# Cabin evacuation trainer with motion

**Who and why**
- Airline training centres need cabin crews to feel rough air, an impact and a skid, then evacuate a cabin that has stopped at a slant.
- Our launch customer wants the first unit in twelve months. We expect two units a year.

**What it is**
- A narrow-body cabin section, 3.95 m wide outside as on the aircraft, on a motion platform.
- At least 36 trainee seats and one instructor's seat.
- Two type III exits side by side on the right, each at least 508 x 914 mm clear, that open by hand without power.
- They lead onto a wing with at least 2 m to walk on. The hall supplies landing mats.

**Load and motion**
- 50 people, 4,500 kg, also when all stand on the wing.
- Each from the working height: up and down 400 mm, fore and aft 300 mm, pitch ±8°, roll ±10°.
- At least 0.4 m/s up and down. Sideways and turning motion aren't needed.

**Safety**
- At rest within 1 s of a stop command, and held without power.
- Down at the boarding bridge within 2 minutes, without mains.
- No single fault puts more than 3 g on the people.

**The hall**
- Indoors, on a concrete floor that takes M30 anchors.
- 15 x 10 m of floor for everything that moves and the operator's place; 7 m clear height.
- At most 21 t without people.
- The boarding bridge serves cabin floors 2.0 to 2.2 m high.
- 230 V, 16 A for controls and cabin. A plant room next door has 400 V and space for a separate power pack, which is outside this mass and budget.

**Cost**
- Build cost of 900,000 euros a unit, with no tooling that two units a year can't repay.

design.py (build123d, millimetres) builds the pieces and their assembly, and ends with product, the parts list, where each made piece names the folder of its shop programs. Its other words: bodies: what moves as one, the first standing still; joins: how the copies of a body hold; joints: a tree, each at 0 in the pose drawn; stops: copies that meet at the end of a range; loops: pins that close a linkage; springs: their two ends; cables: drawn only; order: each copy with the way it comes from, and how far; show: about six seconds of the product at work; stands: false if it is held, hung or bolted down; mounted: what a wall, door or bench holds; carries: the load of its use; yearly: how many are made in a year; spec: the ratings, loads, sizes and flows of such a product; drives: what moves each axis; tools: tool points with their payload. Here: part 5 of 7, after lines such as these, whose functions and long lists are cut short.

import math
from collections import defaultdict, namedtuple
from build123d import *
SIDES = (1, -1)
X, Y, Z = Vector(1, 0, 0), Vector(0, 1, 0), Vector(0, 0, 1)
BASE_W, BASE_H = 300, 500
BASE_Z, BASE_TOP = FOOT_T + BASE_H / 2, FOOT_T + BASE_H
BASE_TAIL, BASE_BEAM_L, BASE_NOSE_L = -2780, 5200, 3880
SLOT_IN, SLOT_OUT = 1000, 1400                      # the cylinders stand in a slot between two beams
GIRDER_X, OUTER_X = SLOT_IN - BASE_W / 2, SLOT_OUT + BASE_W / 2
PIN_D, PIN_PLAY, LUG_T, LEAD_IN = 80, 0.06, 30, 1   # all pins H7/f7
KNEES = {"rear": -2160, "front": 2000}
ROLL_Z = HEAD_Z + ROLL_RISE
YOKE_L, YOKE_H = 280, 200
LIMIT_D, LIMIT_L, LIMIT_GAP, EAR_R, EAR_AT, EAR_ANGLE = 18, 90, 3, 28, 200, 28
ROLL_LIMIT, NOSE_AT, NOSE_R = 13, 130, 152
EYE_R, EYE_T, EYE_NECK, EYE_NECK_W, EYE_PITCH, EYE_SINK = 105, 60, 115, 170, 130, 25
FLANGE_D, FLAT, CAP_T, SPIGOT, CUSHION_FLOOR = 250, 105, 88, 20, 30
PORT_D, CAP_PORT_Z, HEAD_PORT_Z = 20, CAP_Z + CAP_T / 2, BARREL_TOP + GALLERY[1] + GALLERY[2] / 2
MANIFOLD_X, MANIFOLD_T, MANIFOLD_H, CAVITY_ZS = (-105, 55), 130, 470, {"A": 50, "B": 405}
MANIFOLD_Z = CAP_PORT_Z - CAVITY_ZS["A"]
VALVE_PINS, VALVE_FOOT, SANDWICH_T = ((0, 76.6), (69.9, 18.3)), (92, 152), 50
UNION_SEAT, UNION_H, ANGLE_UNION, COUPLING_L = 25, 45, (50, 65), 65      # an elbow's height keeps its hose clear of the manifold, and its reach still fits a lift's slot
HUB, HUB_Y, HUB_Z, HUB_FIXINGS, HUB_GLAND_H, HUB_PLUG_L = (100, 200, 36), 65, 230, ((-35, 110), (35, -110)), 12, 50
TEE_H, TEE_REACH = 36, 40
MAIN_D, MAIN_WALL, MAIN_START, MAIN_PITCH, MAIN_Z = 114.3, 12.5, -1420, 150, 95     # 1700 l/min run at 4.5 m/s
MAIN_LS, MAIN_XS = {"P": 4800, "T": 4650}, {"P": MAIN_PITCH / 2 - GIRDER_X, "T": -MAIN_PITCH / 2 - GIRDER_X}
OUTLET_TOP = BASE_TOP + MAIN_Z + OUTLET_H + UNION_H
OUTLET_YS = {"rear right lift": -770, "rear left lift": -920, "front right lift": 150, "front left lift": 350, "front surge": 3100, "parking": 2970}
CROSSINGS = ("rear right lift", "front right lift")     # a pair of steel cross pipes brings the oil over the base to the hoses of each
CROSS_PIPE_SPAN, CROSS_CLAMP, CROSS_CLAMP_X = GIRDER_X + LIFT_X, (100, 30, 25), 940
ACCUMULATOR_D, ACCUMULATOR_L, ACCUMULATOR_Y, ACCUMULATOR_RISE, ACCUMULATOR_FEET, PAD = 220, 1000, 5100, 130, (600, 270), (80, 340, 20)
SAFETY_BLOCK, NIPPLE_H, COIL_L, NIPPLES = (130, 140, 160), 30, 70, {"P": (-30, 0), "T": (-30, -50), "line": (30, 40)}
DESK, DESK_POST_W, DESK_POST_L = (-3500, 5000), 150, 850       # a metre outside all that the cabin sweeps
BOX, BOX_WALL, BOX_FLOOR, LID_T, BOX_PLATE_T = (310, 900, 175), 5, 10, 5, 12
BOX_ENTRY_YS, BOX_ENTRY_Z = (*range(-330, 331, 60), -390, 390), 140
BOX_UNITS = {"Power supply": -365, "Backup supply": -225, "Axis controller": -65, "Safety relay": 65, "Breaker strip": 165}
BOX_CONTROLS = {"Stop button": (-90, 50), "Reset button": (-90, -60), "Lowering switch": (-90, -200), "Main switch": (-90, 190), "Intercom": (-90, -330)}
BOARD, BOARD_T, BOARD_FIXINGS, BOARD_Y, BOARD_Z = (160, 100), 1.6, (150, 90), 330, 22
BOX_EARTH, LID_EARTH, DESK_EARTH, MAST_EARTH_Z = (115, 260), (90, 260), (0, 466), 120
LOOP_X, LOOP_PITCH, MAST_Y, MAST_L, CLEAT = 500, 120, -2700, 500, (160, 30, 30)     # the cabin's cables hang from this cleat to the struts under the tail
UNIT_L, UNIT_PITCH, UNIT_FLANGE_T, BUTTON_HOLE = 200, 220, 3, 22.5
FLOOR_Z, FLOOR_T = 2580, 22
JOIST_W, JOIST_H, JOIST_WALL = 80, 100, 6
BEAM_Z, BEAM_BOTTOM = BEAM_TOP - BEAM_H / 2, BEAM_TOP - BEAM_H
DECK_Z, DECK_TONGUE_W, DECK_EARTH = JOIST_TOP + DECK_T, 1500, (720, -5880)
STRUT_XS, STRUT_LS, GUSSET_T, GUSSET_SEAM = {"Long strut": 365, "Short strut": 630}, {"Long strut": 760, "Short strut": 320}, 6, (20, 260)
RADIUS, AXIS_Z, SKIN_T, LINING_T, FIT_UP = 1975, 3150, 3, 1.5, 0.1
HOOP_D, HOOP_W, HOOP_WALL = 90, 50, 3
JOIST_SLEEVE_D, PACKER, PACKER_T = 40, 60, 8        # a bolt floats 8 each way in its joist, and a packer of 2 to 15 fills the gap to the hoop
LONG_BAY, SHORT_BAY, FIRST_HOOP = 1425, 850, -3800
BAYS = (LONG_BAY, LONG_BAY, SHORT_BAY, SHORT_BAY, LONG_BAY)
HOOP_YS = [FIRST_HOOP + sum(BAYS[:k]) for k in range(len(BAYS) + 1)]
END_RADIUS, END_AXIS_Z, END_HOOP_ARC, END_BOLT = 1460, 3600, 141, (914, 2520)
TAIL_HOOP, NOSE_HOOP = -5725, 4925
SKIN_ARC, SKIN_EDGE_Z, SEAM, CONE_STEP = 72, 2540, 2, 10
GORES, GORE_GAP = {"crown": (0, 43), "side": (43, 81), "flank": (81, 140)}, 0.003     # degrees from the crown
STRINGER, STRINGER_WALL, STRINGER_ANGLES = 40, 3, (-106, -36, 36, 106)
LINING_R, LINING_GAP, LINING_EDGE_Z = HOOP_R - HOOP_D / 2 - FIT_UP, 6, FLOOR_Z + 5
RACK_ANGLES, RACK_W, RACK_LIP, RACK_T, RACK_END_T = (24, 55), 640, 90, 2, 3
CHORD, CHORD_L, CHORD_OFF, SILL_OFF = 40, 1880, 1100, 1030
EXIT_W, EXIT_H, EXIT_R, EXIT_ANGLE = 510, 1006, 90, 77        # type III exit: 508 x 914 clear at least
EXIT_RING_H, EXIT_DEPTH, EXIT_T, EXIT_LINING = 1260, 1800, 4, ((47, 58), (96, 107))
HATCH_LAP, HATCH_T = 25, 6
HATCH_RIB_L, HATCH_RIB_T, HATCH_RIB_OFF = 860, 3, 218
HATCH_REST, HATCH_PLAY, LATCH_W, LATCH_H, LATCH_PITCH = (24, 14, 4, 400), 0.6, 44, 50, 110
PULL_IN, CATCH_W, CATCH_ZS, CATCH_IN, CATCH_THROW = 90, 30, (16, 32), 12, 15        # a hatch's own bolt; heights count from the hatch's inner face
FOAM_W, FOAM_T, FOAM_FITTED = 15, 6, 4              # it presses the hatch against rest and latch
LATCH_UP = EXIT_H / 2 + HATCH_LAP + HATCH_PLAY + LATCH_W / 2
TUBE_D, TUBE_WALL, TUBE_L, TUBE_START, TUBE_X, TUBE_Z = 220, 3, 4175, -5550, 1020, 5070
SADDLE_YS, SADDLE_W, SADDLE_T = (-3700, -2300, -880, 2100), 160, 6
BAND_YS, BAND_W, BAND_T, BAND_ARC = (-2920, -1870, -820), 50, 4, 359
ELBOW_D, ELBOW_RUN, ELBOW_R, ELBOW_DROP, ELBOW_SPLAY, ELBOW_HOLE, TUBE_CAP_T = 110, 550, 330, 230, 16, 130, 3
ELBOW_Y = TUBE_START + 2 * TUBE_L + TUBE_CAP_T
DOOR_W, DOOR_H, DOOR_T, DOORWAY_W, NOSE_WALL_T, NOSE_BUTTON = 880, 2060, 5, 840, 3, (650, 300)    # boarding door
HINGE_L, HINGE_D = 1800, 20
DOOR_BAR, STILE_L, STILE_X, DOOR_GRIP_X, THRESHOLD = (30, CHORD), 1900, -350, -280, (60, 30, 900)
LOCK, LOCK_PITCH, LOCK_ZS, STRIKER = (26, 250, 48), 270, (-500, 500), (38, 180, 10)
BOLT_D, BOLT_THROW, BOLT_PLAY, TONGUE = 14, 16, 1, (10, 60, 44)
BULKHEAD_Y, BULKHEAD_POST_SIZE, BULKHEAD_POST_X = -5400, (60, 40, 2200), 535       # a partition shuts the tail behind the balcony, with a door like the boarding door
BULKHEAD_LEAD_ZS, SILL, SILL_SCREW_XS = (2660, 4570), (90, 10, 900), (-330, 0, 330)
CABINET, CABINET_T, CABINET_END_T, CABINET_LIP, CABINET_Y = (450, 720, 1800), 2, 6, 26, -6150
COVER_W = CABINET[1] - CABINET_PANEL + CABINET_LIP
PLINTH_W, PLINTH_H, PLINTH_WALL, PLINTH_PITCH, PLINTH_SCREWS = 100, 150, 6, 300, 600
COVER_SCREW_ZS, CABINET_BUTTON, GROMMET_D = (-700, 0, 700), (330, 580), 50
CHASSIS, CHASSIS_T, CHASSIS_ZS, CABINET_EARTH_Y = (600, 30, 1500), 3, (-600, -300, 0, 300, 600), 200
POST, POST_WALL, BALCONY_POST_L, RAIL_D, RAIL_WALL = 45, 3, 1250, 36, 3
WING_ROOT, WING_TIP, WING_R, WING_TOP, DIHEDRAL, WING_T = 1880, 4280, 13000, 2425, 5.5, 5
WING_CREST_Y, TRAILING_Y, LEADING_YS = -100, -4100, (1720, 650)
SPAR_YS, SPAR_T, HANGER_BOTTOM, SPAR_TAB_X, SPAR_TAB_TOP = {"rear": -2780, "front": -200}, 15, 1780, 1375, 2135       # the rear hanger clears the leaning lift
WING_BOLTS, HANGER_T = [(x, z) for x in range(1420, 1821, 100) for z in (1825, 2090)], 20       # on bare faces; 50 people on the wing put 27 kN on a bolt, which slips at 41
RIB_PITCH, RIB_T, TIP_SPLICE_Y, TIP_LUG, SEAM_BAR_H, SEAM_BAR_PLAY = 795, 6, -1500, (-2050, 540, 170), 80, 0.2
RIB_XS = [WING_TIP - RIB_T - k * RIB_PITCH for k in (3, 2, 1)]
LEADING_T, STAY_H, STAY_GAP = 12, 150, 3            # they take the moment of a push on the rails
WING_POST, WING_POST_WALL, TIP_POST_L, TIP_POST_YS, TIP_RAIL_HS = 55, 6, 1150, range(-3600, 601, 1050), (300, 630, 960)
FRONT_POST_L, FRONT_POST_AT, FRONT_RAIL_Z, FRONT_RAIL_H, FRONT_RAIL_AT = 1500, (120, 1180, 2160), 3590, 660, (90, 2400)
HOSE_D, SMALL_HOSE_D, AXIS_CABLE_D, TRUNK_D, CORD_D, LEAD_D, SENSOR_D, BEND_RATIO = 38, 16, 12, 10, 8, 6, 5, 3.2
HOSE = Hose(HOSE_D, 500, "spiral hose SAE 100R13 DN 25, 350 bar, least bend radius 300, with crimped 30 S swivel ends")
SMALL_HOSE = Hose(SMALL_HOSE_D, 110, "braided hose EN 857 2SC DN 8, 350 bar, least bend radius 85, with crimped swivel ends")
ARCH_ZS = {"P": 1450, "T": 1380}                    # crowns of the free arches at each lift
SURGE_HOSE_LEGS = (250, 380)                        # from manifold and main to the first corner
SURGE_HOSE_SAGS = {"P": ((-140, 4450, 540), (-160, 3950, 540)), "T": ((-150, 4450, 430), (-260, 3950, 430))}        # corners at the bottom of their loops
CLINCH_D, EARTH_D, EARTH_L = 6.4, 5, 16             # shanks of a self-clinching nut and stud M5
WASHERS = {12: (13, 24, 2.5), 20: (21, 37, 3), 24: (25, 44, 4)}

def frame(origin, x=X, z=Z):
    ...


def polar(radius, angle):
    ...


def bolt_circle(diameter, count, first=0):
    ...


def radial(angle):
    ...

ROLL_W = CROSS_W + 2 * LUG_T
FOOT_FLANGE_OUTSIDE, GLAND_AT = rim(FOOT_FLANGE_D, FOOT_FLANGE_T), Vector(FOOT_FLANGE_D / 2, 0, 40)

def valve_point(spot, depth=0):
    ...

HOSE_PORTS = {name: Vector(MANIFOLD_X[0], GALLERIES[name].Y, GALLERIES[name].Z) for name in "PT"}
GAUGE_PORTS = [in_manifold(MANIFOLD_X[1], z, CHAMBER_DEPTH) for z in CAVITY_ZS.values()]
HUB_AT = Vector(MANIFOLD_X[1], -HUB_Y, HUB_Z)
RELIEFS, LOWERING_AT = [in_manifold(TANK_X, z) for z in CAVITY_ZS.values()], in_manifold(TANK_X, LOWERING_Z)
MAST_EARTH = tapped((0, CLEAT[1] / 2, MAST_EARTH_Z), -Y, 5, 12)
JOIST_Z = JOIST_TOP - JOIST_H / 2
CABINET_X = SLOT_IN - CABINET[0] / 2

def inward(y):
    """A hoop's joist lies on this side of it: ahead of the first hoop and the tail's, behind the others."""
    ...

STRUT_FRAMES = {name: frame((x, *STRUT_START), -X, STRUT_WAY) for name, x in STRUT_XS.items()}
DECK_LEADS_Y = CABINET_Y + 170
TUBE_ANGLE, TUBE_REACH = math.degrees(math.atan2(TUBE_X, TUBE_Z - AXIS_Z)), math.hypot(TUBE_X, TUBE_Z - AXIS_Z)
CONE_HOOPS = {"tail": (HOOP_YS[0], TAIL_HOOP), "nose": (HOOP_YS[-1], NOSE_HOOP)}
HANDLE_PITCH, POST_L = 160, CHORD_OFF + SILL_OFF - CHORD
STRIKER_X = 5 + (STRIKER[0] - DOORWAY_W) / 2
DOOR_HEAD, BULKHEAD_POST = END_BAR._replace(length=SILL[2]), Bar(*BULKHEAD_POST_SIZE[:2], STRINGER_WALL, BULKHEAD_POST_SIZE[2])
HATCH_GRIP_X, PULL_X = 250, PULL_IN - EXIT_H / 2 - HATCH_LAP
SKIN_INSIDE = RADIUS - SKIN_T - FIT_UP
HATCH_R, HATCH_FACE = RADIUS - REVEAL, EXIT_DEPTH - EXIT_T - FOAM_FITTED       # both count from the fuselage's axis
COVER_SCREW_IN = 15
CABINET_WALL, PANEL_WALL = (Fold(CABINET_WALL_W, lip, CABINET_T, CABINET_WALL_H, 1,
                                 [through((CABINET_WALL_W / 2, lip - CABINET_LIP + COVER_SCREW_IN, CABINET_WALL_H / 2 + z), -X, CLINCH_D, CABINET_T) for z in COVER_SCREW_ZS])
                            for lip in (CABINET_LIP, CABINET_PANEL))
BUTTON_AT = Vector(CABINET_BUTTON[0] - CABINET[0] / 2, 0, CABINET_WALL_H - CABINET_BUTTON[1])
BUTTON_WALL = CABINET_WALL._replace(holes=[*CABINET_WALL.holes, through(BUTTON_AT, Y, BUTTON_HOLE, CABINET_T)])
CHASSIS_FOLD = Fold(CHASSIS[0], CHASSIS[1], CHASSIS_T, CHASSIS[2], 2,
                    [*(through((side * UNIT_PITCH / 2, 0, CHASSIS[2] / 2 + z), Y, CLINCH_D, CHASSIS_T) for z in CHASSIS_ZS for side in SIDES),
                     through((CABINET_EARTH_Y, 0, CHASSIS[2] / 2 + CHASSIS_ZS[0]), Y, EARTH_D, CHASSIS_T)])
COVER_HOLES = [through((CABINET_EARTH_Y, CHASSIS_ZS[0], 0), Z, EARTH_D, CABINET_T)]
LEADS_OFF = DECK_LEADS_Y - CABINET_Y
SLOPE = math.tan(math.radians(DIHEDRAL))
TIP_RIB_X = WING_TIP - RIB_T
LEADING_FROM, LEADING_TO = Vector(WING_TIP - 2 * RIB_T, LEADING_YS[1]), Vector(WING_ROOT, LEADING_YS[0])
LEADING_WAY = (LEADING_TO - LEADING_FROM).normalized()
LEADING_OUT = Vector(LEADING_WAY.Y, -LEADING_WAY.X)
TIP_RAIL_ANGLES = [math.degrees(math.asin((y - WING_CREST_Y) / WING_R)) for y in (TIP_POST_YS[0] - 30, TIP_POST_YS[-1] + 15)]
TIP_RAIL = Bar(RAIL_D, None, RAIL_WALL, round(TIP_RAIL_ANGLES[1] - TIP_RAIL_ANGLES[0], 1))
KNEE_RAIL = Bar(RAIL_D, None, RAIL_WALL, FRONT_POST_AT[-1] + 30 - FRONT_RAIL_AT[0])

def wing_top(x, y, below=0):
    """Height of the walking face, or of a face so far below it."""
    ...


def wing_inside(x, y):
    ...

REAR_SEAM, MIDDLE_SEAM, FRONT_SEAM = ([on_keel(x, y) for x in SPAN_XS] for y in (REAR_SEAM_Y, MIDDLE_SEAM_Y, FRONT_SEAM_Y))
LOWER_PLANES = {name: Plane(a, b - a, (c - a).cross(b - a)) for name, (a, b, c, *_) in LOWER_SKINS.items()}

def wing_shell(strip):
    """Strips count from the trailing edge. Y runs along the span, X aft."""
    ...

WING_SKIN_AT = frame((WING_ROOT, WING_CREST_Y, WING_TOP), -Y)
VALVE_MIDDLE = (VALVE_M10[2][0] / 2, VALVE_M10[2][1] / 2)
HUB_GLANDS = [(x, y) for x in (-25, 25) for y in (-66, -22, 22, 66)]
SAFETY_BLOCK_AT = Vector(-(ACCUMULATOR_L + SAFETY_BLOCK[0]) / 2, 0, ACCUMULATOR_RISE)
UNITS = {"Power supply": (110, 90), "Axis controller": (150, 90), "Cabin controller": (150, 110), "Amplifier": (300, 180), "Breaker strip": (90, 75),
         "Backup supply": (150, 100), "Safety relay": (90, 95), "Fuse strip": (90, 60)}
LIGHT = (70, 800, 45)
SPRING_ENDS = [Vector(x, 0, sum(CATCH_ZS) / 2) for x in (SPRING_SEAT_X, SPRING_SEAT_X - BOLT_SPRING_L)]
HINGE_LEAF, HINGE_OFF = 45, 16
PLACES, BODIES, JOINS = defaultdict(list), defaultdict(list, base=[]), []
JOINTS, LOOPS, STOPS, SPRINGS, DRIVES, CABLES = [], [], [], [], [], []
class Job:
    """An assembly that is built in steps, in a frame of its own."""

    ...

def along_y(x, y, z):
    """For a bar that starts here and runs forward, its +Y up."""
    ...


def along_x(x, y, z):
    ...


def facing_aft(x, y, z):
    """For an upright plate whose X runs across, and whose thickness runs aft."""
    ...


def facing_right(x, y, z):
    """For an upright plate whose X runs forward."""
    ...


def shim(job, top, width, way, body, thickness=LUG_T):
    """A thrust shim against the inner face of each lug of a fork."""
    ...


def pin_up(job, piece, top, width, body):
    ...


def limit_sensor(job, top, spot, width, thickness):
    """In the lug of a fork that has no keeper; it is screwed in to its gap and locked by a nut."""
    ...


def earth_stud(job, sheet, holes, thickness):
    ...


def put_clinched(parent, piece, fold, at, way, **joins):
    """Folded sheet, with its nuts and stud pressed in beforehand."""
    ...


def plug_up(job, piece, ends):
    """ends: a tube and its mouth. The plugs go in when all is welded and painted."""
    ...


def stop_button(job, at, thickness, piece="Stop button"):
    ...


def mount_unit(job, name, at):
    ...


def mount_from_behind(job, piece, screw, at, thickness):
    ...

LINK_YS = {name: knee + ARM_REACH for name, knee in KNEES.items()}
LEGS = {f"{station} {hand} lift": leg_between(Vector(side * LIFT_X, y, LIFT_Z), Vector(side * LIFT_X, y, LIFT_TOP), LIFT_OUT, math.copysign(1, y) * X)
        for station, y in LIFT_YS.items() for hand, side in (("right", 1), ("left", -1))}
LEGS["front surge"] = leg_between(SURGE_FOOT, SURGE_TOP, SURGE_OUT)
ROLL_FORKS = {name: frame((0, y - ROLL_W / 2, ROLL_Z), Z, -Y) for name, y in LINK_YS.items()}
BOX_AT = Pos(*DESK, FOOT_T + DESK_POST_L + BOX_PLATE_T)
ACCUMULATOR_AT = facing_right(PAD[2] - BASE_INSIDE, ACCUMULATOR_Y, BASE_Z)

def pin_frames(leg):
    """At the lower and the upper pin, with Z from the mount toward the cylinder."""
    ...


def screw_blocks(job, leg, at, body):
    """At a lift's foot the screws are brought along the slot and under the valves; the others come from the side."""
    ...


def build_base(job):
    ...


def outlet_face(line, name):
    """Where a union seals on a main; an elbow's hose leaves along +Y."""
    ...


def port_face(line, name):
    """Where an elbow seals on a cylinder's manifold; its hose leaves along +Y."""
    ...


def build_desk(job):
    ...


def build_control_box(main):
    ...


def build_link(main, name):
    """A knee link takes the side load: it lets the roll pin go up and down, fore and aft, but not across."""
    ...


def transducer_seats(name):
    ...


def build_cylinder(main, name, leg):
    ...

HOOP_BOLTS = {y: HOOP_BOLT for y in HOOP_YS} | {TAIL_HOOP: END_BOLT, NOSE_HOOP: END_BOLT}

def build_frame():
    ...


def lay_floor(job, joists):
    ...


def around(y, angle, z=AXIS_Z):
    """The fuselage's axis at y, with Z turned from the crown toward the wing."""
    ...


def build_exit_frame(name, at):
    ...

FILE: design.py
def fit_hatch(shell, name, at):
    job, bolt_name = Job(name, "cabin", at * Pos(0, 0, -EXIT_T - FOAM_FITTED - HATCH_T)), f"{name} bolt"
    hatch = job.put("Hatch", Pos())
    ribs = job.put("Hatch rib", [facing_aft(0, k * HATCH_RIB_OFF + HATCH_RIB_T / 2, HATCH_T) for k in (-1, 0, 1)], Z, weld=hatch)
    job.put("Hatch skin", Pos(0, 0, HATCH_T - HATCH_FACE), Z, weld=hatch + ribs[::2])
    job.put("Hatch seal", Pos(0, 0, HATCH_T), Z, glue=hatch)
    mount_from_behind(job, "Handle", "Long screw", frame((HATCH_GRIP_X, 0, 0), X, -Z), HATCH_T)
    pull = frame((PULL_X, 0, 0), X, -Z)
    case = job.put("Pull case", pull, -Z, 60)
    bolt = job.put("Pull bolt", pull, -Z, 60, bolt_name)
    job.together()
    spring = job.put("Pull spring", pull * along_x(*SPRING_ENDS[1]), -Z, 60)
    job.together()
    fixed, moving = (job.point((pull * Pos(end)).position) for end in SPRING_ENDS)
    SPRINGS.append({"copy": spring[0], "from": ["cabin", fixed], "to": [bolt_name, moving]})
    job.screws("Long screw", [(PULL_X, side * HANDLE_PITCH / 2, HATCH_T) for side in SIDES], Z, 25)
    JOINTS.append({"name": bolt_name, "type": "slide", "on": "cabin", "moves": bolt_name, "at": job.point((PULL_X, 0, -sum(CATCH_ZS) / 2)), "axis": job.way(X),
                   "range": [0, CATCH_THROW]})
    STOPS.extend({"joint": bolt_name, "at": end, "between": case + bolt} for end in (0, CATCH_THROW))
    shell.fit(job)
    shell.by_way_of(job.way(-X) * 25, job.way(-Z) * 200)
    latch = at * frame((-LATCH_UP, 0, -EXIT_T), X, -Z)
    shell.put("Exit latch", latch)
    shell.by_way_of(job.way(-X) * CATCH_THROW, job.way(-Z) * 200)
    shell.screws("Short screw", [(latch * Pos(0, side * LATCH_PITCH / 2, UNIT_FLANGE_T)).position for side in SIDES], job.way(-Z), 20)


EXITS = [around(y + SHORT_BAY / 2, EXIT_ANGLE) * Pos(0, 0, EXIT_DEPTH) for y, bay in zip(HOOP_YS, BAYS) if bay == SHORT_BAY]
NOSE_FACE = NOSE_HOOP + HOOP_W / 2 + CHORD
DOOR_INSIDE = NOSE_FACE + NOSE_WALL_T + 1
HINGE_AT = Vector(DOOR_W / 2 + HINGE_D / 2 + 4, NOSE_FACE + NOSE_WALL_T + HINGE_OFF, END_AXIS_Z + (CHORD_OFF - SILL_OFF) / 2)
LIGHT_YS, LIGHT_Z = (-3090, -1660, -525, 325, 1460), AXIS_Z + math.sqrt((LINING_R - LINING_T) ** 2 - (LIGHT[0] / 2) ** 2)
SILL_TOP = END_AXIS_Z - SILL_OFF + CHORD / 2
DOOR_POSTS = [Pos(side * (DOORWAY_W + DOOR_BAR[0]) / 2, NOSE_FACE - CHORD / 2, SILL_TOP) for side in SIDES]
Doorway = namedtuple("Doorway", "joint body leaf at")       # at: from the doorway in the nose to this one
NOSE_DOORWAY = Doorway("boarding door", "door", "Door", Location())
TAIL_DOORWAY = Doorway("balcony door", "tail door", "Tail door", frame((0, BULKHEAD_Y + NOSE_FACE, 0), -X))


def door_bolts(doorway):
    return {f"{level} {doorway.body} bolt": z for level, z in zip(("lower", "upper"), LOCK_ZS)}


def hang_door(shell, doorway, wall):
    """Two spring-thrown bolts hold it, with or without power. They are drawn back only with the cabin parked at the hall's boarding bridge, which is left out."""
    door = Job(doorway.body, doorway.body, doorway.at)
    leaf = door.put(doorway.leaf, facing_aft(0, DOOR_INSIDE + DOOR_T, HINGE_AT.Z))
    door.put("Door stile", Pos(STILE_X, DOOR_INSIDE + DOOR_T + CHORD / 2, HINGE_AT.Z - STILE_L / 2), Y, weld=leaf)
    knuckle = door.put("Hinge knuckle", Pos(HINGE_AT), Y, weld=leaf)
    fixed = door.put("Hinge leaf", Pos(HINGE_AT), Y, body="cabin", weld=wall)
    door.together()
    shell.fit(door, door.way(Y))
    JOINTS.append({"name": doorway.joint, "type": "hinge", "on": "cabin", "moves": doorway.body, "at": door.point(HINGE_AT), "axis": -Z, "range": [0, 90],
                   "holds_by": fixed + knuckle, "after": dict.fromkeys(door_bolts(doorway), BOLT_THROW)})


def fit_out_door(shell, doorway):
    """A stop button beside it, its handle, and two locks with their strikers."""
    locks, fittings = Job("door locks", "cabin", doorway.at), Job("door fittings", doorway.body, doorway.at)
    stop_button(locks, frame((-NOSE_BUTTON[0], NOSE_FACE, END_AXIS_Z + NOSE_BUTTON[1]), X, -Y), NOSE_WALL_T)
    mount_from_behind(fittings, "Handle", "Long screw", facing_aft(DOOR_GRIP_X, DOOR_INSIDE, HINGE_AT.Z), DOOR_T)
    for name, z in door_bolts(doorway).items():
        lock = facing_right(-DOORWAY_W / 2, NOSE_FACE - CHORD / 2, HINGE_AT.Z + z)
        case = locks.put("Door lock", lock, X, 60)
        bolt = locks.put("Lock bolt", lock, X, 60, name)
        locks.together()
        locks.screws("Long screw", [(lock * Pos(0, side * LOCK_PITCH / 2, UNIT_FLANGE_T)).position for side in SIDES], X, 25)
        JOINTS.append({"name": name, "type": "slide", "on": "cabin", "moves": name, "at": locks.point(lock.position), "axis": locks.way(-X), "range": [0, BOLT_THROW], "holds_by": case + bolt})
        STOPS.extend({"joint": name, "at": end, "between": case + bolt} for end in (0, BOLT_THROW))
        striker = facing_aft(STRIKER_X, DOOR_INSIDE, HINGE_AT.Z + z)
        fittings.put("Striker", striker, X, 80)
        fittings.screws("Long screw", [(striker * Pos(0, side * HANDLE_PITCH / 2, -DOOR_T)).position for side in SIDES], Y, 25)
    shell.steps += locks.steps + fittings.steps


def build_bulkhead(shell, linings):
    """Welded flat on the bench, pushed into the tail until its rim meets the lining, and stitch-welded there."""
    job = Job("tail bulkhead", "cabin", TAIL_DOORWAY.at)
    halves = job.put("Bulkhead", facing_aft(0, NOSE_FACE + NOSE_WALL_T, 0), weld=linings[-1])
    halves += job.put("Button bulkhead", frame((0, NOSE_FACE, 0), -X, Y), -X, weld=halves + linings[1])
    posts = []
    for side, half, at in zip(SIDES, halves, DOOR_POSTS):
        posts += job.put("Door post", at, -Y, weld=[half])
        job.put("Bulkhead post", Pos(side * BULKHEAD_POST_X, NOSE_FACE + NOSE_WALL_T + BULKHEAD_POST.h / 2, SILL_TOP), Y, weld=[half])
    job.put("Door head", along_x(-SILL[2] / 2, NOSE_FACE - CHORD / 2, END_AXIS_Z + CHORD_OFF), -Y, weld=posts + halves)
    job.put("Door sill", along_x(-SILL[2] / 2, NOSE_FACE - SILL[0] / 2, SILL_TOP - SILL[1] / 2), -Y, weld=posts)
    shell.fit(job)
    shell.by_way_of(Y * (FIRST_HOOP + LONG_BAY / 2 - BULKHEAD_Y), -Z * 2 * RADIUS)
    hang_door(shell, TAIL_DOORWAY, halves[:1])


def build_shell():
    """Hoops, stringers and skins are stitch-welded from inside, so that the outside stays smooth."""
    job, hoops = Job("fuselage", "cabin"), {}

    def hoop(piece, y, z, way, held):
        for side in SIDES:
            hoops[y, side] = job.put(piece, frame((0, y, z), Z, side * Y), way if hoops else None, weld=held.get(side, []) + hoops.get((y, -side), []))
            job.put("Hoop sleeve", along_y(side * HOOP_BOLTS[y][0], y - HOOP_W / 2, HOOP_BOLTS[y][1]), Y * math.copysign(1, y), 60, weld=hoops[y, side])

    def hoops_at(ys, angle):
        return [hoops[y, side][0] for y in ys for side in SIDES if side * angle >= 0]

    bays = list(zip(HOOP_YS, HOOP_YS[1:], ("Long" if bay == LONG_BAY else "Short" for bay in BAYS)))
    hoop("Hoop", HOOP_YS[0], AXIS_Z, -X, {})
    for aft, fore, size in bays:
        stringers = defaultdict(list)
        for angle in STRINGER_ANGLES:
            at = around(aft + HOOP_W / 2, angle) * along_y(0, 0, SKIN_INSIDE - STRINGER / 2 - 0.1)
            stringers[math.copysign(1, angle)] += job.put(f"{size} stringer", at, Y, weld=hoops_at([aft], angle))
        hoop("Hoop", fore, AXIS_Z, Y, stringers)
    for k, (at, (aft, fore, _)) in enumerate(zip(EXITS, bays[2:4])):
        exit_frame, exit_ring = build_exit_frame(f"exit frame {k + 1}", at)
        job.fit(exit_frame, radial(EXIT_ANGLE), 400)
        JOINS.extend([exit_ring[0], other, "weld"] for other in hoops_at((aft, fore), 1))
    skins = {}
    for aft, fore, size in bays:
        for angle in (0, SKIN_ARC, -SKIN_ARC):
            piece = "Exit skin" if size == "Short" and angle > 0 else f"{size} skin"
            skins[aft, angle] = job.put(piece, around(aft, angle), radial(angle), 300, weld=hoops_at((aft, fore), angle))
    for cone, y, end, way in (("tail", HOOP_YS[0], TAIL_HOOP, -Y), ("nose", HOOP_YS[-1], NOSE_HOOP, Y)):
        gores = defaultdict(list)
        for side, hand in zip(SIDES, ("right", "left")):
            for gore in GORES:
                gores[side] += job.put(f"{cone.title()} {gore} {hand}", around(0, 0), way, weld=hoops[y, side] + gores[side][-1:])
        hoop("End hoop", end, END_AXIS_Z, way, gores)
        bars = []
        for angle, off in ((0, CHORD_OFF), (90, CHORD_OFF), (-90, CHORD_OFF), *[(180, SILL_OFF)] * (cone == "nose")):
            held = hoops_at([end], angle % 180 and angle)
            bars += job.put("End bar", around(end, angle, END_AXIS_Z) * along_x(-CHORD_L / 2, way.Y * (HOOP_W + CHORD) / 2, off), way, weld=held)
            if angle != 180:
                job.put("End panel", around(end + way.Y * HOOP_W / 2, angle, END_AXIS_Z) * frame((0, 0, 0), Z, way), way, weld=held)
    posts = job.put("Door post", DOOR_POSTS, Y, weld=[bars[0], bars[3]])
    job.put("Threshold", along_x(-THRESHOLD[2] / 2, NOSE_FACE - CHORD - THRESHOLD[0] / 2, SILL_TOP - THRESHOLD[1] / 2), -Y, weld=bars[3:])
    job.put("Button nose wall", frame((0, NOSE_FACE, END_AXIS_Z), -X, Y), Y, weld=[bars[0], bars[2], bars[3], posts[1]])
    wall = job.put("Hinge wall", facing_aft(0, NOSE_FACE + NOSE_WALL_T, END_AXIS_Z), Y, weld=[bars[0], bars[1], bars[3], posts[0]])
    hang_door(job, NOSE_DOORWAY, wall)
    cone_linings = {cone: defaultdict(list) for cone in CONE_HOOPS}
    for cone, ys in CONE_HOOPS.items():
        for side, hand in zip(SIDES, ("right", "left")):
            for gore, angles in GORES.items():
                cone_linings[cone][side] += job.put(f"{cone.title()} {gore} lining {hand}", around(0, 0), weld=hoops_at(ys, side))
                job.by_way_of(-radial(side * sum(angles) / 2) * 300, Y * (ys[0] - ys[1]), -Z * 2 * RADIUS)       # up through the barrel's open underside
    build_bulkhead(job, cone_linings["tail"])

    for side in SIDES:
        saddles = [job.put("Saddle", around(y, side * TUBE_ANGLE) * facing_aft(0, 0, 0), Z, weld=skins[max(h for h in HOOP_YS if h < y), 0])[0] for y in SADDLE_YS]
        tube = []
        for k in range(2):
            start, length = TUBE_START + k * TUBE_L, Job(f"roof tube {len(PLACES['Roof tube']) + 1}", job.body)
            tube = length.put("Roof tube", along_y(side * TUBE_X, start, TUBE_Z), weld=saddles[2 * k:2 * k + 2] + tube)
            for y in BAND_YS:
                if start < y < start + TUBE_L:
                    length.put("Tube band", along_y(side * TUBE_X, y, TUBE_Z), Y, start + TUBE_L - y + BAND_W, weld=tube)
            job.fit(length, radial(side * TUBE_ANGLE), 200)
        cap = job.put("Tube cap", along_y(side * TUBE_X, ELBOW_Y - TUBE_CAP_T, TUBE_Z), Y, weld=tube)
        job.put("Elbow", frame((side * TUBE_X, ELBOW_Y, TUBE_Z), Y, radial(-side * ELBOW_SPLAY - 90)), radial(-side * ELBOW_SPLAY), 700, weld=cap)

    rack_ends, linings = {}, {}
    for y in HOOP_YS:
        for side in SIDES:
            rack_ends[y, side] = job.put("Rack end", frame((0, y + side * RACK_END_T / 2, AXIS_Z), side * X, -side * Y), -radial(side * 40), weld=hoops[y, side])
    rack_z, rack_x = polar(LINING_R, RACK_ANGLES[1])[0] + 10, polar(LINING_R, RACK_ANGLES[0])[1] + RACK_W / 2 + 10
    for aft, fore, size in bays:
        for angle in (0, SKIN_ARC - 0.5, 0.5 - SKIN_ARC):
            by_exit = size == "Short" and angle > 0
            for a in [sum(span) / 2 for span in EXIT_LINING] if by_exit else [angle]:
                linings[aft, a] = job.put("Exit lining" if by_exit else f"{size} lining", around(aft, a), -radial(a), 300, weld=hoops_at((aft, fore), a))
        for side in SIDES:
            job.put(f"{size} rack", along_y(side * rack_x, aft + RACK_END_T / 2, AXIS_Z + rack_z), -Z, 200, weld=rack_ends[aft, side] + rack_ends[fore, side])
    for (aft, _, _), y in zip(bays, LIGHT_YS):
        job.put("Light", frame((0, y, LIGHT_Z), X, -Z), -Z, glue=linings[aft, 0])
    job.put("Light", frame((0, TAIL_HOOP - HOOP_W / 2 - 2, END_AXIS_Z + CHORD_OFF + 130), Z, -Y), -Y, glue=["End panel-1"])
    job.put("Bulkhead grommet", [facing_aft(side * CABINET_X, BULKHEAD_Y, z) for side in SIDES for z in BULKHEAD_LEAD_ZS], -Y, 30)
    for doorway in (NOSE_DOORWAY, TAIL_DOORWAY):
        fit_out_door(job, doorway)
    for k, at in enumerate(EXITS):
        fit_hatch(job, f"hatch {k + 1}", at)
    return job


def bolt_shell(job):
    """The shell hangs from the crane while each packer is picked; a second one covers the wide sleeve under the nut."""
    for y, (x, z) in HOOP_BOLTS.items():
        way, far = inward(y), HOOP_W / 2 + PACKER_T + JOIST_W
        for side in SIDES:
            job.put("Hoop packer", [frame((side * x, y + way * off, z), X, way * Y) for off in (HOOP_W / 2, far)])
            job.by_way_of(*{TAIL_HOOP: (-side * X * 200, -Z * 900), NOSE_HOOP: (-Z * 20, side * X * 1500)}.get(y, [-Z * 900]))
        for piece, off, travel in (("Hoop washer", -HOOP_W / 2, 20), ("Hoop bolt", -HOOP_W / 2 - WASHERS[12][2], 190), ("Hoop nut", far + PACKER_T, 40)):
            job.screws(piece, [(side * x, y + way * off, z) for side in SIDES], Y * math.copysign(1, way * off), travel)
    job.screws("Wood screw", [(x, BULKHEAD_Y + SILL[0] / 2, SILL_TOP) for x in SILL_SCREW_XS], Z, 40)


def build_wing(main):
    job = Job("wing", "cabin")

    def put_ribs(bay, way, held):
        return [job.put(f"{name} {bay} rib", facing_right(x, 0, 0), way, weld=held)[0] for name, x in zip(("Root", "Inner", "Outer"), RIB_XS)]

    rear = job.put("Rear spar", facing_aft(0, SPAR_YS["rear"] + SPAR_T, 0))
    middles = put_ribs("middle", Y, rear)
    front = job.put("Front spar", facing_aft(0, SPAR_YS["front"] + SPAR_T, 0), Y, weld=middles)
    afts, noses = put_ribs("aft", -Y, rear), put_ribs("nose", Y, front)
    trailing = job.put("Trailing edge", facing_aft(0, TRAILING_Y + 2 + RIB_T, 0), -Y, weld=afts)
    leading_at = frame(LEADING_FROM, LEADING_WAY, LEADING_OUT)
    leading = job.put("Leading edge", leading_at, Y, weld=noses)
    tips = job.put("Aft tip rib", facing_right(TIP_RIB_X, 0, 0), X, weld=rear + trailing)
    tips += job.put("Fore tip rib", facing_right(TIP_RIB_X, 0, 0), X, weld=front + tips)
    skirts = [job.put(f"{bay} skirt", facing_right(TIP_RIB_X - RIB_T, 0, 0), -Z, 250, weld=held) for bay, held in (("Aft", tips[:1] + rear), ("Middle", tips + rear + front), ("Nose", tips[1:] + front))]
    for y in TIP_POST_YS:
        outer_rib = (afts, middles, noses)[sum(y > spar_y for spar_y in SPAR_YS.values())][-1]
        job.put("Post stay", facing_aft(TIP_RIB_X, y + RIB_T / 2, wing_inside(TIP_RIB_X, y) - STAY_GAP), Z, 300, weld=[outer_rib, tips[y > TIP_SPLICE_Y]])
    seams = []
    for strip, ribs in enumerate((middles + tips[:1], middles + tips[1:], noses + tips[1:]), 1):
        (up, aft), span = polar(1, wing_shell(strip).angles[1]), Vector(1, 0, SLOPE)
        y, out = WING_CREST_Y - (WING_R - WING_T) * aft, Vector(0, -aft, up)
        ends = [x + RIB_PITCH - SEAM_BAR_PLAY for x in RIB_XS]
        places = [frame((x, y, wing_inside(x, y)), span, span.cross(out)) * Rot(0, 0, -DIHEDRAL) * Pos(0, 0, -RIB_T / 2) for x in ends]
        seams.append([job.put("Seam bar", at, out, 300, weld=ribs[k:k + 2])[0] for k, at in enumerate(places)])
    before = []
    for piece, held in (("Trailing skin", afts + tips[:1] + trailing + rear + seams[0]), ("Ramp skin", middles + tips[:1] + seams[0] + seams[1]),
                        ("Crest skin", middles + noses + front + tips[1:] + seams[1] + seams[2]), ("Leading skin", noses + tips[1:] + leading + seams[2])):
        before = job.put(piece, WING_SKIN_AT, Z, weld=held + before)       # each strip is butt-welded to the last
    before = []
    for name, bay, held in (("Trailing", 0, trailing + afts[1:] + skirts[0]), ("Aft", 0, afts + rear), ("Middle", 0, middles + skirts[1]), ("Middle", 1, middles + skirts[1] + front),
                            ("Fore", 0, noses + front), ("Leading", 0, noses + skirts[2] + leading)):
        piece = f"{name} lower skin"
        before = job.put(piece, Pos((MIDDLE_SEAM[0] - REAR_SEAM[0]) * bay) * LOWER_PLANES[piece].location, -Z, 300, weld=held + before)       # stitch-welded, so that the wing breathes
    posts, tops, ends = [], [], []
    for y in TIP_POST_YS:
        top = Pos(WING_TIP + WING_POST / 2, y, wing_top(WING_TIP, y) + TIP_RAIL_HS[-1] + RAIL_D / 2)
        posts += job.put("Tip post", top * Pos(0, 0, -TIP_POST_L), X, weld=[tips[y > TIP_SPLICE_Y]])
        tops.append((posts[-1], top))
    rail_centre = Vector(WING_TIP - RAIL_D / 2, WING_CREST_Y, wing_top(WING_TIP, WING_CREST_Y) - WING_R)
    for h in TIP_RAIL_HS:
        at = frame(rail_centre + Z * h, Z, -X) * Rot(0, 0, TIP_RAIL_ANGLES[0])
        rail = job.put("Tip rail", at, -X, weld=posts)
        ends += [(rail[0], at * frame(X * WING_R, X, -Y)), (rail[0], at * Rot(0, 0, TIP_RAIL.length) * frame(X * WING_R, X, Y))]
    posts = []
    for s in FRONT_POST_AT:
        top = leading_at * along_y(s, FRONT_RAIL_Z + RAIL_D / 2, LEADING_T + WING_POST / 2)
        posts += job.put("Front post", top * Pos(0, 0, -FRONT_POST_L), Y, weld=leading)
        tops.append((posts[-1], top))
    at = leading_at * Pos(FRONT_RAIL_AT[0], FRONT_RAIL_Z - FRONT_RAIL_H, LEADING_T - RAIL_D / 2)
    rail = job.put("Front rail", at, -LEADING_OUT, 50, weld=posts)
    ends += [(rail[0], at * frame(Y * h, Y, -X)) for h in (0, FRONT_RAIL_H)]
    at = at * along_x(0, FRONT_RAIL_H / 2, 0)
    rail = job.put("Knee rail", at, -LEADING_OUT, 50, weld=posts)
    plug_up(job, "Rail plug", [*ends, (rail[0], at * Rot(180, 0, 0)), (rail[0], at * Pos(0, 0, KNEE_RAIL.length))])
    plug_up(job, "Post plug", tops)
    main.fit(job, X, 800)
    for y in SPAR_YS.values():
        for piece, face, out in (("Wing bolt", y + SPAR_T + HANGER_T, Y), ("Wing washer", y, -Y), ("Wing nut", y - WASHERS[20][2], -Y)):
            main.screws(piece, [(x, face, z) for x, z in WING_BOLTS], out, 70)
            main.by_way_of(out * 70, -Z * 700, X * WING_TIP)       # brought in under the wing


CABINETS = {side: frame((side * CABINET_X, CABINET_Y, DECK_Z + PLINTH_H), -side * X) for side in SIDES}
CABINET_UNITS = {side: ("Breaker strip", "Power supply", "Backup supply", "Fuse strip", last) for side, last in zip(SIDES, ("Cabin controller", "Amplifier"))}
CHASSIS_X = CABINET_T + CHASSIS[1] - CABINET[0] / 2


def build_cabinet(main, side):
    """X points to the aisle."""
    job, (w, length, h) = Job(f"cabinet {side:+d}", "cabin", CABINETS[side]), CABINET
    floor = job.put("Cabinet floor", Rot(0, 0, 90 + 90 * side))
    back = job.put("Cabinet back", facing_right(-w / 2, 0, h / 2), Z, weld=floor)
    put_clinched(job, "Chassis", CHASSIS_FOLD, frame((CHASSIS_X, 0, (h - CHASSIS[2]) / 2), Y), X, weld=back)
    walls = put_clinched(job, *(("Panel wall", PANEL_WALL) if side > 0 else ("Cabinet wall", CABINET_WALL)), Pos(0, -length / 2, CABINET_END_T), -Y, weld=floor + back)
    far = frame((0, length / 2, h - CABINET_END_T), X, -Z)
    walls += put_clinched(job, *(("Button wall", BUTTON_WALL) if side > 0 else ("Panel wall", PANEL_WALL)), far, Y, weld=floor + back)
    job.put("Cabinet roof", Pos(0, 0, h - CABINET_END_T) * Rot(0, 0, 90 + 90 * side), Z, weld=walls + back)
    job.put("Grommet", [Pos(0, -side * LEADS_OFF, z) for z in (0, h - CABINET_END_T)], Z, 30)
    for name, z in zip(CABINET_UNITS[side], CHASSIS_ZS):
        mount_unit(job, name, facing_right(CHASSIS_X, 0, h / 2 + z))
    if side > 0:
        stop_button(job, far * facing_aft(*BUTTON_AT), CABINET_T)
    main.fit(job, Z, 150)
    for y in (-PLINTH_SCREWS / 2, PLINTH_SCREWS / 2):
        main.screws("Cabinet screw, thread lock", [job.point((k * PLINTH_PITCH / 2, y, CABINET_END_T)) for k in SIDES], Z, 30)
        main.by_way_of(Z * 60, job.way(-Y) * y, job.way(X) * w)
    cover = Job(f"cover {side:+d}", "cabin", job.at * facing_right(w / 2 - CABINET_T, side * (length - COVER_W) / 2, h / 2))
    earth_stud(cover, cover.put("Cabinet cover", Pos()), COVER_HOLES, CABINET_T)
    main.fit(cover, -side * X, 30)
    main.screws("Short screw", [cover.point((k * (COVER_W / 2 - COVER_SCREW_IN), z, CABINET_T)) for z in COVER_SCREW_ZS for k in SIDES], -side * X, 15)


def build():
    """Links and cylinders lean on props until the floor frame is pinned to them; the props are left out"""
    main = Job("simulator", "base")
    build_base(main)
    build_desk(main)
    build_control_box(main)
    for name in KNEES:
        build_link(main, name)
    for name, leg in LEGS.items():
        build_cylinder(main, name, leg)
    floor_frame, joists = build_frame()
    main.fit(floor_frame, Z, 900)
    main.body = "cabin"
    for top in ROLL_FORKS.values():
        shim(main, top, ROLL_W, X, "cabin")
        pin_up(main, "Roll pin", top, ROLL_W, "cabin")
    limit_sensor(main, ROLL_FORKS["rear"], (NOSE_AT, 0), ROLL_W, LUG_T)
    JOINTS.append({"name": "roll", "type": "hinge", "on": "rear yoke", "moves": "cabin", "at": (0, LINK_YS["rear"], ROLL_Z), "axis": Y})
    LOOPS.extend({"between": ["front yoke", "cabin"], "at": (0, LINK_YS["front"] + side * (YOKE_L - LUG_T) / 2, ROLL_Z), "axis": Y} for side in SIDES)      # its two bushes
    for leg in LEGS.values():
        screw_blocks(main, leg, pin_frames(leg)[1], "cabin")
    lay_floor(main, joists)
    main.fit(build_shell(), Z, 2800)
    bolt_shell(main)
    build_wing(main)
    for side in SIDES:
        build_cabinet(main, side)
    return main.steps


ORDER = build()

# ================================================================ hoses and cables
# Oil: a power unit with its accumulators and its shut-off and dump valve stands apart; mains, hoses and cylinders are rated for its 300 bar. The inner main
#   takes its oil to port P of every manifold, and the outer main takes it back from port T. A valve passes its nominal 250 l/min at a drop of 10 bar, and
#   the 368 l/min of full speed at 22. Two sandwich plates under it limit what any fault can do to the people: one reduces P to 80 bar (98 kN of push, where a
#   lift carries up to 47), the other meters the oil out of A and B at 540 mm/s. A lift's hard-over then gives about 2 g, and at most 215 bar in its cushion.
#   The relief valves open at 100 bar, but at 220 on the surge cylinder's rod side: that side holds and brakes the cabin when the lifts lean aft.
# 230 V 16 A (8 A used): from the hall to the main switch on the desk, and its breaker and RCD; from there to its supply, and through the hanging loop
#   to the breakers of both cabinets, which feed two more supplies and the amplifier. Each 24 V supply is backed by a battery.
# Earth: a core of each mains cable, and a lead each to the box, its lid, the desk, the base, both chassis, both covers and the floor frame.
# 24 V 20 A in the desk (14 A used): axis controller; through it, by one trunk cable and a terminal box on each cylinder, the proportional valve
#   (40 W, set point +-10 V), the position transducer (SSI) and two pressure transducers (4 to 20 mA). A trunk has 19 cores: three of 1.5 mm2 for supply,
#   return and earth, and sixteen of 0.34 mm2: valve 4, SSI 4, pressures 2, safety coils 2, lowering coil 1, parking coil 1, and two spare.
# Stop circuit, 24 V: the safety relay watches two loops of two channels, each with its own test pulses. They are hard-wired over terminals of the controllers
#   and eight cores of the data cable; two more join the intercoms of desk and crew seat.
#   In series on the first loop lie five stop buttons, the four door bolts, both hatch bolts, and the hall's fence and boarding bridge. When it opens, or the mains fail,
#   the controller ramps to rest in 0.3 s, and the relay's outputs drop after 0.5 s.
#   On the second lie the three limit sensors (+-13 degrees of roll, -9 to 65 degrees of a lower arm) and the controller's watchdog, which opens outside +-10 degrees
#   of pitch and +-350 of surge, or when a rod is 30 off its set point. It drops the outputs at once, and the rods stand within 0.1 s: a runaway roll ends at 15.6 degrees.
#   Rides keep to +-12 degrees of roll, +-9 of pitch, and -5 to 60 of a lower arm.
#   The outputs take the enable from the proportional valves, cut the ten safety valves (8 W each, fused in pairs on the stop board), and stop and dump
#   the power unit. Only the reset button restarts it.
# Lowering, 24 V from the battery: the key switch on the desk opens the lowering valves of all five cylinders and the parking valve (8 W each). The lifts sink at
#   20 mm/s, while the parking accumulator, which the main keeps charged, draws the surge rod in at 11 mm/s, with 8 of its 11 l at 130 bar. From any pose the cabin ends
#   parked at the boarding bridge, inside all limits, and the knees stay off the floor. Each of the six valves also has a knob.
# 24 V in the right cabinet (2.5 A used, fused 4 A): cabin controller, which blocks the two hatch bolts during a ride, releases four door locks, and plays the sound.
# 24 V in the left cabinet (3 A used, two circuits fused 4 A): six lights, which the battery keeps on for two hours. Its amplifier drives the four subwoofers.
ON_BASE, UNDER_FRAME, UNDER_DECK, ON_FLOOR = BASE_TOP + 6, BEAM_BOTTOM - 8, JOIST_Z, FLOOR_Z + 4
LOOP_Y, LOOP_Z, EARTH = -2950, 450, "#9cb820 plastic"
OVER_MAINS, OFF_BASE_Y, OFF_BASE_PITCH = BASE_TOP + MAIN_Z + MAIN_D / 2 + 20, 100, 30
MANIFOLD_AT = Vector(0, -FLAT, MANIFOLD_Z)
BOARD_PLUGS = {"supply": (-60, -38), "stop": (-22, -38), "valves": (-8, 38), "lowering": (15, -38)}
BOARD_PLUG_H = 12
ROPE_D, ROPE_YS, ROPE_ANGLES = 10, (-740, -1020, -1350, -1700), (93, 98, 103, 108.5)


def on(body, *spots, at=Location()):
    return [(body, (at * Pos(Vector(spot))).position) for spot in spots]


def lay(d, corners_, finish="black rubber", radius=None, **words):
    """A cable along straight legs, with its corners rounded."""
    ways = [(b - a).normalized() for (_, a), (_, b) in zip(corners_, corners_[1:])]
    points = [[*corners_[0], ways[0]]]
    for (body, corner), before, after in zip(corners_[1:], ways, ways[1:]):
        lead = (radius or BEND_RATIO * d) * math.tan(math.radians(before.get_angle(after)) / 2)
        points += [[body, corner - before * lead, before], [body, corner + after * lead, after]] if lead > 0.5 else [[body, corner, after]]
    CABLES.append({"d": d, "finish": finish, **words, "through": [*points, [*corners_[-1], ways[-1]]]})


def lay_hose(hose, corners_):
    lay(hose.d, corners_, radius=hose.radius, name=hose.name)
    return CABLES[-1]["through"]


def box_terminal(unit, x, y):
    return on("base", (x, y, BOX_ENTRY_Z), (x, y, BOX_FLOOR + UNITS[unit][1]), at=BOX_AT)

def into_box(gland, unit, x):
    """From in front of a gland to the terminals of a unit."""
    y, middle = BOX_ENTRY_YS[gland], BOX_UNITS[unit]
    beside = abs(y - middle) > 40
    return on("base", (BOX[0] / 2 + 180, y, BOX_ENTRY_Z), *[(x, y, BOX_ENTRY_Z)] * beside, at=BOX_AT) + box_terminal(unit, x, middle - math.copysign(20, y - middle) if beside else y)


def board_plug(name):
    x, y = BOARD_PLUGS[name]
    return on("base", (x, BOARD_Y + y, BOX_ENTRY_Z - 20), (x, BOARD_Y + y, BOARD_Z + BOARD_T + BOARD_PLUG_H), at=BOX_AT)


def button_back(k, body, piece="Stop button"):
    return on(body, (0, 0, -45), (0, 0, -75), at=PLACES[piece][k])


def control_back(piece, side=1):
    """The terminals on one side of a button or switch in the desk's lid."""
    x, y = BOX_CONTROLS[piece]
    return on("base", (x, y + side * 9, BOX_ENTRY_Z), at=BOX_AT)


def stud_tip(k, body):
    return on(body, (0, 0, EARTH_L), at=PLACES["Earth stud"][k])[0]


def from_floor(gland, start, inside):
    """Over the floor from a point, and up to a gland of the desk."""
    x, y, _ = inside[0][1]
    return on("base", (*start, TRUNK_D / 2), (x, y, TRUNK_D / 2)) + inside


def off_base(gland):
    return OFF_BASE_Y + OFF_BASE_PITCH * gland


def to_desk(gland, unit, x):
    """Down from the left edge of the base."""
    edge = (-SLOT_OUT - BASE_W - 80, off_base(gland))
    return on("base", (*edge, ON_BASE)) + from_floor(gland, edge, into_box(gland, unit, x))


def lay_hoses(name, leg):
    """Port P of every manifold goes to the pressure main, and port T to the return. Each hose is free from end to end, and bends as its barrel swings:
    those of a lift stand in two arches, one over the other, and those of the surge cylinder hang between the nose beams."""
    barrel, (high, reach) = f"{name} barrel", ANGLE_UNION
    for line in HOSE_PORTS:
        port, outlet = leg.at * Pos(MANIFOLD_AT) * port_face(line, name), outlet_face(line, name)
        if "surge" in name:
            out, back = (on(body, (0, reach, high), (0, reach + length, high), at=at) for body, at, length in zip((barrel, "base"), (port, outlet), SURGE_HOSE_LEGS))
            lay_hose(HOSE, out + on("base", *SURGE_HOSE_SAGS[line]) + back[::-1])
        else:
            mouth, end = (port * Pos(0, reach, high)).position, outlet.position + Vector(CROSS_PIPE_SPAN * (name in CROSSINGS), 0, UNION_H)
            arch = lay_hose(HOSE, on(barrel, mouth) + on("base", *((spot.X, spot.Y, ARCH_ZS[line]) for spot in (mouth, end)), end))
            arch[1][0] = barrel     # its upright leg swings with the barrel


def hub_gland(k):
    return MANIFOLD_AT + HUB_AT + Vector(HUB[2] + HUB_GLAND_H, *HUB_GLANDS[k])


def lay_leads(name, leg, gland):
    barrel, face, seats = f"{name} barrel", -FLAT - MANIFOLD_T, [MANIFOLD_AT + spot for spot in transducer_seats(name)]
    ends = {0: (125, Vector(18, face - 105, CAP_PORT_Z)), 1: (140, MANIFOLD_AT + LOWERING_AT + Vector(16, -70)),
            2: (125, MANIFOLD_AT + valve_point(VALVE_MIDDLE, -182 - 2 * SANDWICH_T) + X * 25), 3: (125, Vector(18, face - 105, MANIFOLD_Z + CAVITY_ZS["B"])),
            4: (160, Vector(26.6, 0, EYE_NECK + GLAND_AT.Z)), 5: (seats[0].X + 85, seats[0] + X * 60), 7: (seats[1].X + 85, seats[1] + X * 60)}
    for k, (lane, end) in ends.items():
        start = hub_gland(k)
        lay(SENSOR_D, on(barrel, start, (lane, start.Y, start.Z), (lane, end.Y, end.Z), end, at=leg.at), "yellow plastic")
    out, y = MANIFOLD_AT + HUB_AT + Vector(HUB[2] / 2, 0, HUB[1] / 2 + HUB_PLUG_L), off_base(gland)
    lane, way = 50 - OUTER_X if leg.foot.X < 0 else GIRDER_X - 100 + 25 * gland, math.copysign(1, y - leg.foot.Y)
    start = leg.foot.Y + way * (800 if "lift" in name else 1200)
    over = [(-500, y, ON_BASE), (-680, y, OVER_MAINS), (-1020, y, OVER_MAINS), (-1300, y, ON_BASE)] * (lane > 0)
    run = on("base", (lane, start, ON_BASE + 400), (lane, start + way * 250, ON_BASE), (lane, y, ON_BASE), *over)
    lay(AXIS_CABLE_D, on(barrel, out, out + Z * 250, at=leg.at) + run + to_desk(gland, "Axis controller", 155 - 25 * gland))


def lay_parking_lines():
    """The mains charge and drain the accumulator; its line and its coil's lead hang in loops from the surge cylinder."""
    barrel, at, top = "front surge barrel", LEGS["front surge"].at, SAFETY_BLOCK[1] / 2 + NIPPLE_H
    nipples = {line: on("base", *(SAFETY_BLOCK_AT + Vector(x, y, z) for y in (BASE_H / 2 + SMALL_HOSE_D, top)), at=ACCUMULATOR_AT) for line, (x, z) in NIPPLES.items()}
    for k, line in enumerate(MAIN_XS):
        (x, _, z), y, high = nipples[line][0][1], OUTLET_YS["parking"], OUTLET_TOP + 160 + 50 * k
        lay_hose(SMALL_HOSE, on("base", (MAIN_XS[line], y, OUTLET_TOP), (MAIN_XS[line], y, high), (x, y, high), (x, y + 280, z)) + nipples[line])
    tee, (x, y, z) = MANIFOLD_AT + GAUGE_PORTS[1] + Vector(TEE_H / 2, 0, TEE_REACH), nipples["line"][0][1]
    hanging = on(barrel, tee, tee + Z * 300, tee + Vector(0, -300, 300), at=at)
    lay_hose(SMALL_HOSE, hanging + on("base", (tee.X, y, 150), (x + 110, y + 210, 150), (x + 110, y + 210, z)) + nipples["line"])
    start, coil = hub_gland(6), on("base", *(SAFETY_BLOCK_AT - X * (SAFETY_BLOCK[0] / 2 + COIL_L + off) for off in (100, 0)), at=ACCUMULATOR_AT)
    hanging = on(barrel, start, start + X * 90, start + Vector(90, -300), at=at)
    lay(SENSOR_D, hanging + on("base", (start.X + 90, ACCUMULATOR_Y, 50), (0, coil[0][1].Y, 50)) + coil, "yellow plastic")


def sensor_plug(k, body):
    return on(body, (0, 0, LIMIT_L), (0, 0, LIMIT_L + 80), at=PLACES["Limit sensor"][k])


def terminal(side, unit, y):
    """The terminals of a unit in a cabinet, and the lane in front of them."""
    z = CABINET[2] / 2 + CHASSIS_ZS[CABINET_UNITS[side].index(unit)]
    return on("cabin", (CHASSIS_X + UNITS[unit][1], y, z), (40, y, z), at=CABINETS[side])


def out_of_cabinet(side, slot, level):
    """Through the grommet in its roof or floor, up or down to a level."""
    x, y = [(0, 0), *bolt_circle(28, 8)][slot]
    x, y, up = side * CABINET_X + x, DECK_LEADS_Y + y, level > AXIS_Z
    return on("cabin", (x, y, DECK_Z + PLINTH_H + (CABINET[2] - 150 if up else 150)), (x, y, level))


def through_bulkhead(side, level, slot):
    """Forward through the lower or the upper grommet on one side."""
    x, z = bolt_circle(20, 3, 90)[slot]
    return on("cabin", *((side * CABINET_X + x, BULKHEAD_Y + y, BULKHEAD_LEAD_ZS[level] + z) for y in (-150, 100)))


def lay_desk_cables():
    outside = DESK[0] + BOX[0] / 2 + 180, DESK[1] + BOX[1]
    mains = on("base", (BOX[0] / 2 + 180, BOX_ENTRY_YS[9], BOX_ENTRY_Z), (0, BOX_ENTRY_YS[9], BOX_ENTRY_Z), (-90, BOX_ENTRY_YS[9] + 30, BOX_ENTRY_Z), at=BOX_AT)
    lay(TRUNK_D, from_floor(9, (outside[0] + 30, outside[1]), mains) + control_back("Main switch"))
    for gland, x, shift in ((10, 70, 60), (11, 40, 90)):        # to the power unit's stop contacts, and to the fence and the boarding bridge
        lay(CORD_D, from_floor(gland, (outside[0] + shift, outside[1]), into_box(gland, "Safety relay", x)))
    lay(CORD_D, control_back("Main switch", -1) + box_terminal("Breaker strip", -80, 140))
    for d, x, first, second in ((CORD_D, -15, "Breaker strip", "Power supply"), (CORD_D, 15, "Power supply", "Backup supply"), (CORD_D, -30, "Backup supply", "Axis controller"),
                                (LEAD_D, -45, "Backup supply", "Safety relay"), (LEAD_D, 0, "Safety relay", "Axis controller")):
        lay(d, box_terminal(first, x, BOX_UNITS[first])[::-1] + box_terminal(second, x, BOX_UNITS[second]))
    lay(LEAD_D, control_back("Stop button") + box_terminal("Safety relay", -85, 95))
    lay(LEAD_D, control_back("Intercom") + on("base", (-120, -270, BOX_ENTRY_Z), (-120, -150, BOX_ENTRY_Z), at=BOX_AT) + box_terminal("Axis controller", -80, -100))
    lay(LEAD_D, control_back("Reset button") + box_terminal("Safety relay", -70, 35))
    for d, unit, x, plug_name in ((LEAD_D, "Backup supply", -60, "supply"), (LEAD_D, "Safety relay", -22, "stop"), (CORD_D, "Axis controller", -8, "valves"), (LEAD_D, "Axis controller", 15, "lowering")):
        lay(d, box_terminal(unit, x, BOX_UNITS[unit] + 30)[::-1] + board_plug(plug_name))
    lay(LEAD_D, control_back("Lowering switch") + on("base", (-52, -150, BOX_ENTRY_Z), (-52, 230, BOX_ENTRY_Z), at=BOX_AT) + board_plug("stop"))
    lay(SENSOR_D, box_terminal("Breaker strip", 85, 195)[::-1] + on("base", (*BOX_EARTH, BOX_ENTRY_Z), (*BOX_EARTH, BOARD_Z + 5), at=BOX_AT), EARTH)
    lay(SENSOR_D, on("base", (BOX_EARTH[0] - 4, BOX_EARTH[1], BOARD_Z + 3), (*LID_EARTH, BOARD_Z + 3), at=BOX_AT) + [stud_tip(0, "base")], EARTH)
    desk = on("base", (BOX[0] / 2 + 180, DESK_EARTH[1], BOX_ENTRY_Z + 40), (*DESK_EARTH, BOX_ENTRY_Z + 40), (*DESK_EARTH, 5), at=BOX_AT)
    lay(SENSOR_D, into_box(8, "Breaker strip", 40)[::-1] + desk, EARTH)


def lay_base_cables():
    for gland, name in enumerate(("rear left lift", "rear right lift", "front right lift", "front surge", "front left lift"), 3):
        lay_hoses(name, LEGS[name])
        lay_leads(name, LEGS[name], gland)
    lay_parking_lines()
    for k, gland in enumerate((12, 13)):
        plug_end, lane = sensor_plug(k, "base")[0], 90 + 20 * k - OUTER_X
        y = plug_end[1].Y
        run = on("base", (-1020, y, OVER_MAINS), (lane, y - math.copysign(500, y), ON_BASE), (lane, off_base(gland), ON_BASE))
        lay(SENSOR_D, [plug_end] + run + to_desk(gland, "Safety relay", 55 + 30 * k), "yellow plastic")

    def to_mast(gland, unit, terminal_x, x, y):
        lane, tail = -OUTER_X - 60 + 30 * gland, BASE_TAIL - 30 + 12 * gland
        return to_desk(gland, unit, terminal_x)[::-1] + on("base", (lane, off_base(gland), ON_BASE), (lane, tail, ON_BASE), (x, tail, ON_BASE), (x, y, ON_BASE))

    screw = Vector(LOOP_X, MAST_Y, BASE_TOP) + MAST_EARTH.at
    lay(SENSOR_D, to_mast(0, "Breaker strip", 25, LOOP_X + 35, MAST_Y + 70) + on("base", screw + Y * 70, screw + Y * 5), EARTH)
    for k, (strut, unit, far_unit) in enumerate((("Long strut", "Breaker strip", "Breaker strip"), ("Short strut", "Axis controller", "Cabin controller"))):
        cabinet, x, low = out_of_cabinet(1, 5 - 4 * k, UNDER_FRAME), LOOP_X + (k - 0.5) * LOOP_PITCH, BASE_TOP + MAST_L + CLEAT[2] / 2
        base = to_mast(k + 1, unit, 55 + 35 * k, x, MAST_Y + 80) + on("base", (x, MAST_Y + 80, low))
        tube = on("cabin", Z * (STRUT_LS[strut] + 80), -Z * 60, at=STRUT_FRAMES[strut])
        (_, mouth), (_, entry) = tube
        loop = on("base", (x, LOOP_Y, low), (x, LOOP_Y, LOOP_Z)) + on("cabin", (mouth.X, mouth.Y, LOOP_Z))
        lay(TRUNK_D, base + loop + tube + on("cabin", (cabinet[1][1].X, entry.Y - 900, UNDER_FRAME)) + cabinet[::-1] + terminal(1, far_unit, -70)[::-1])
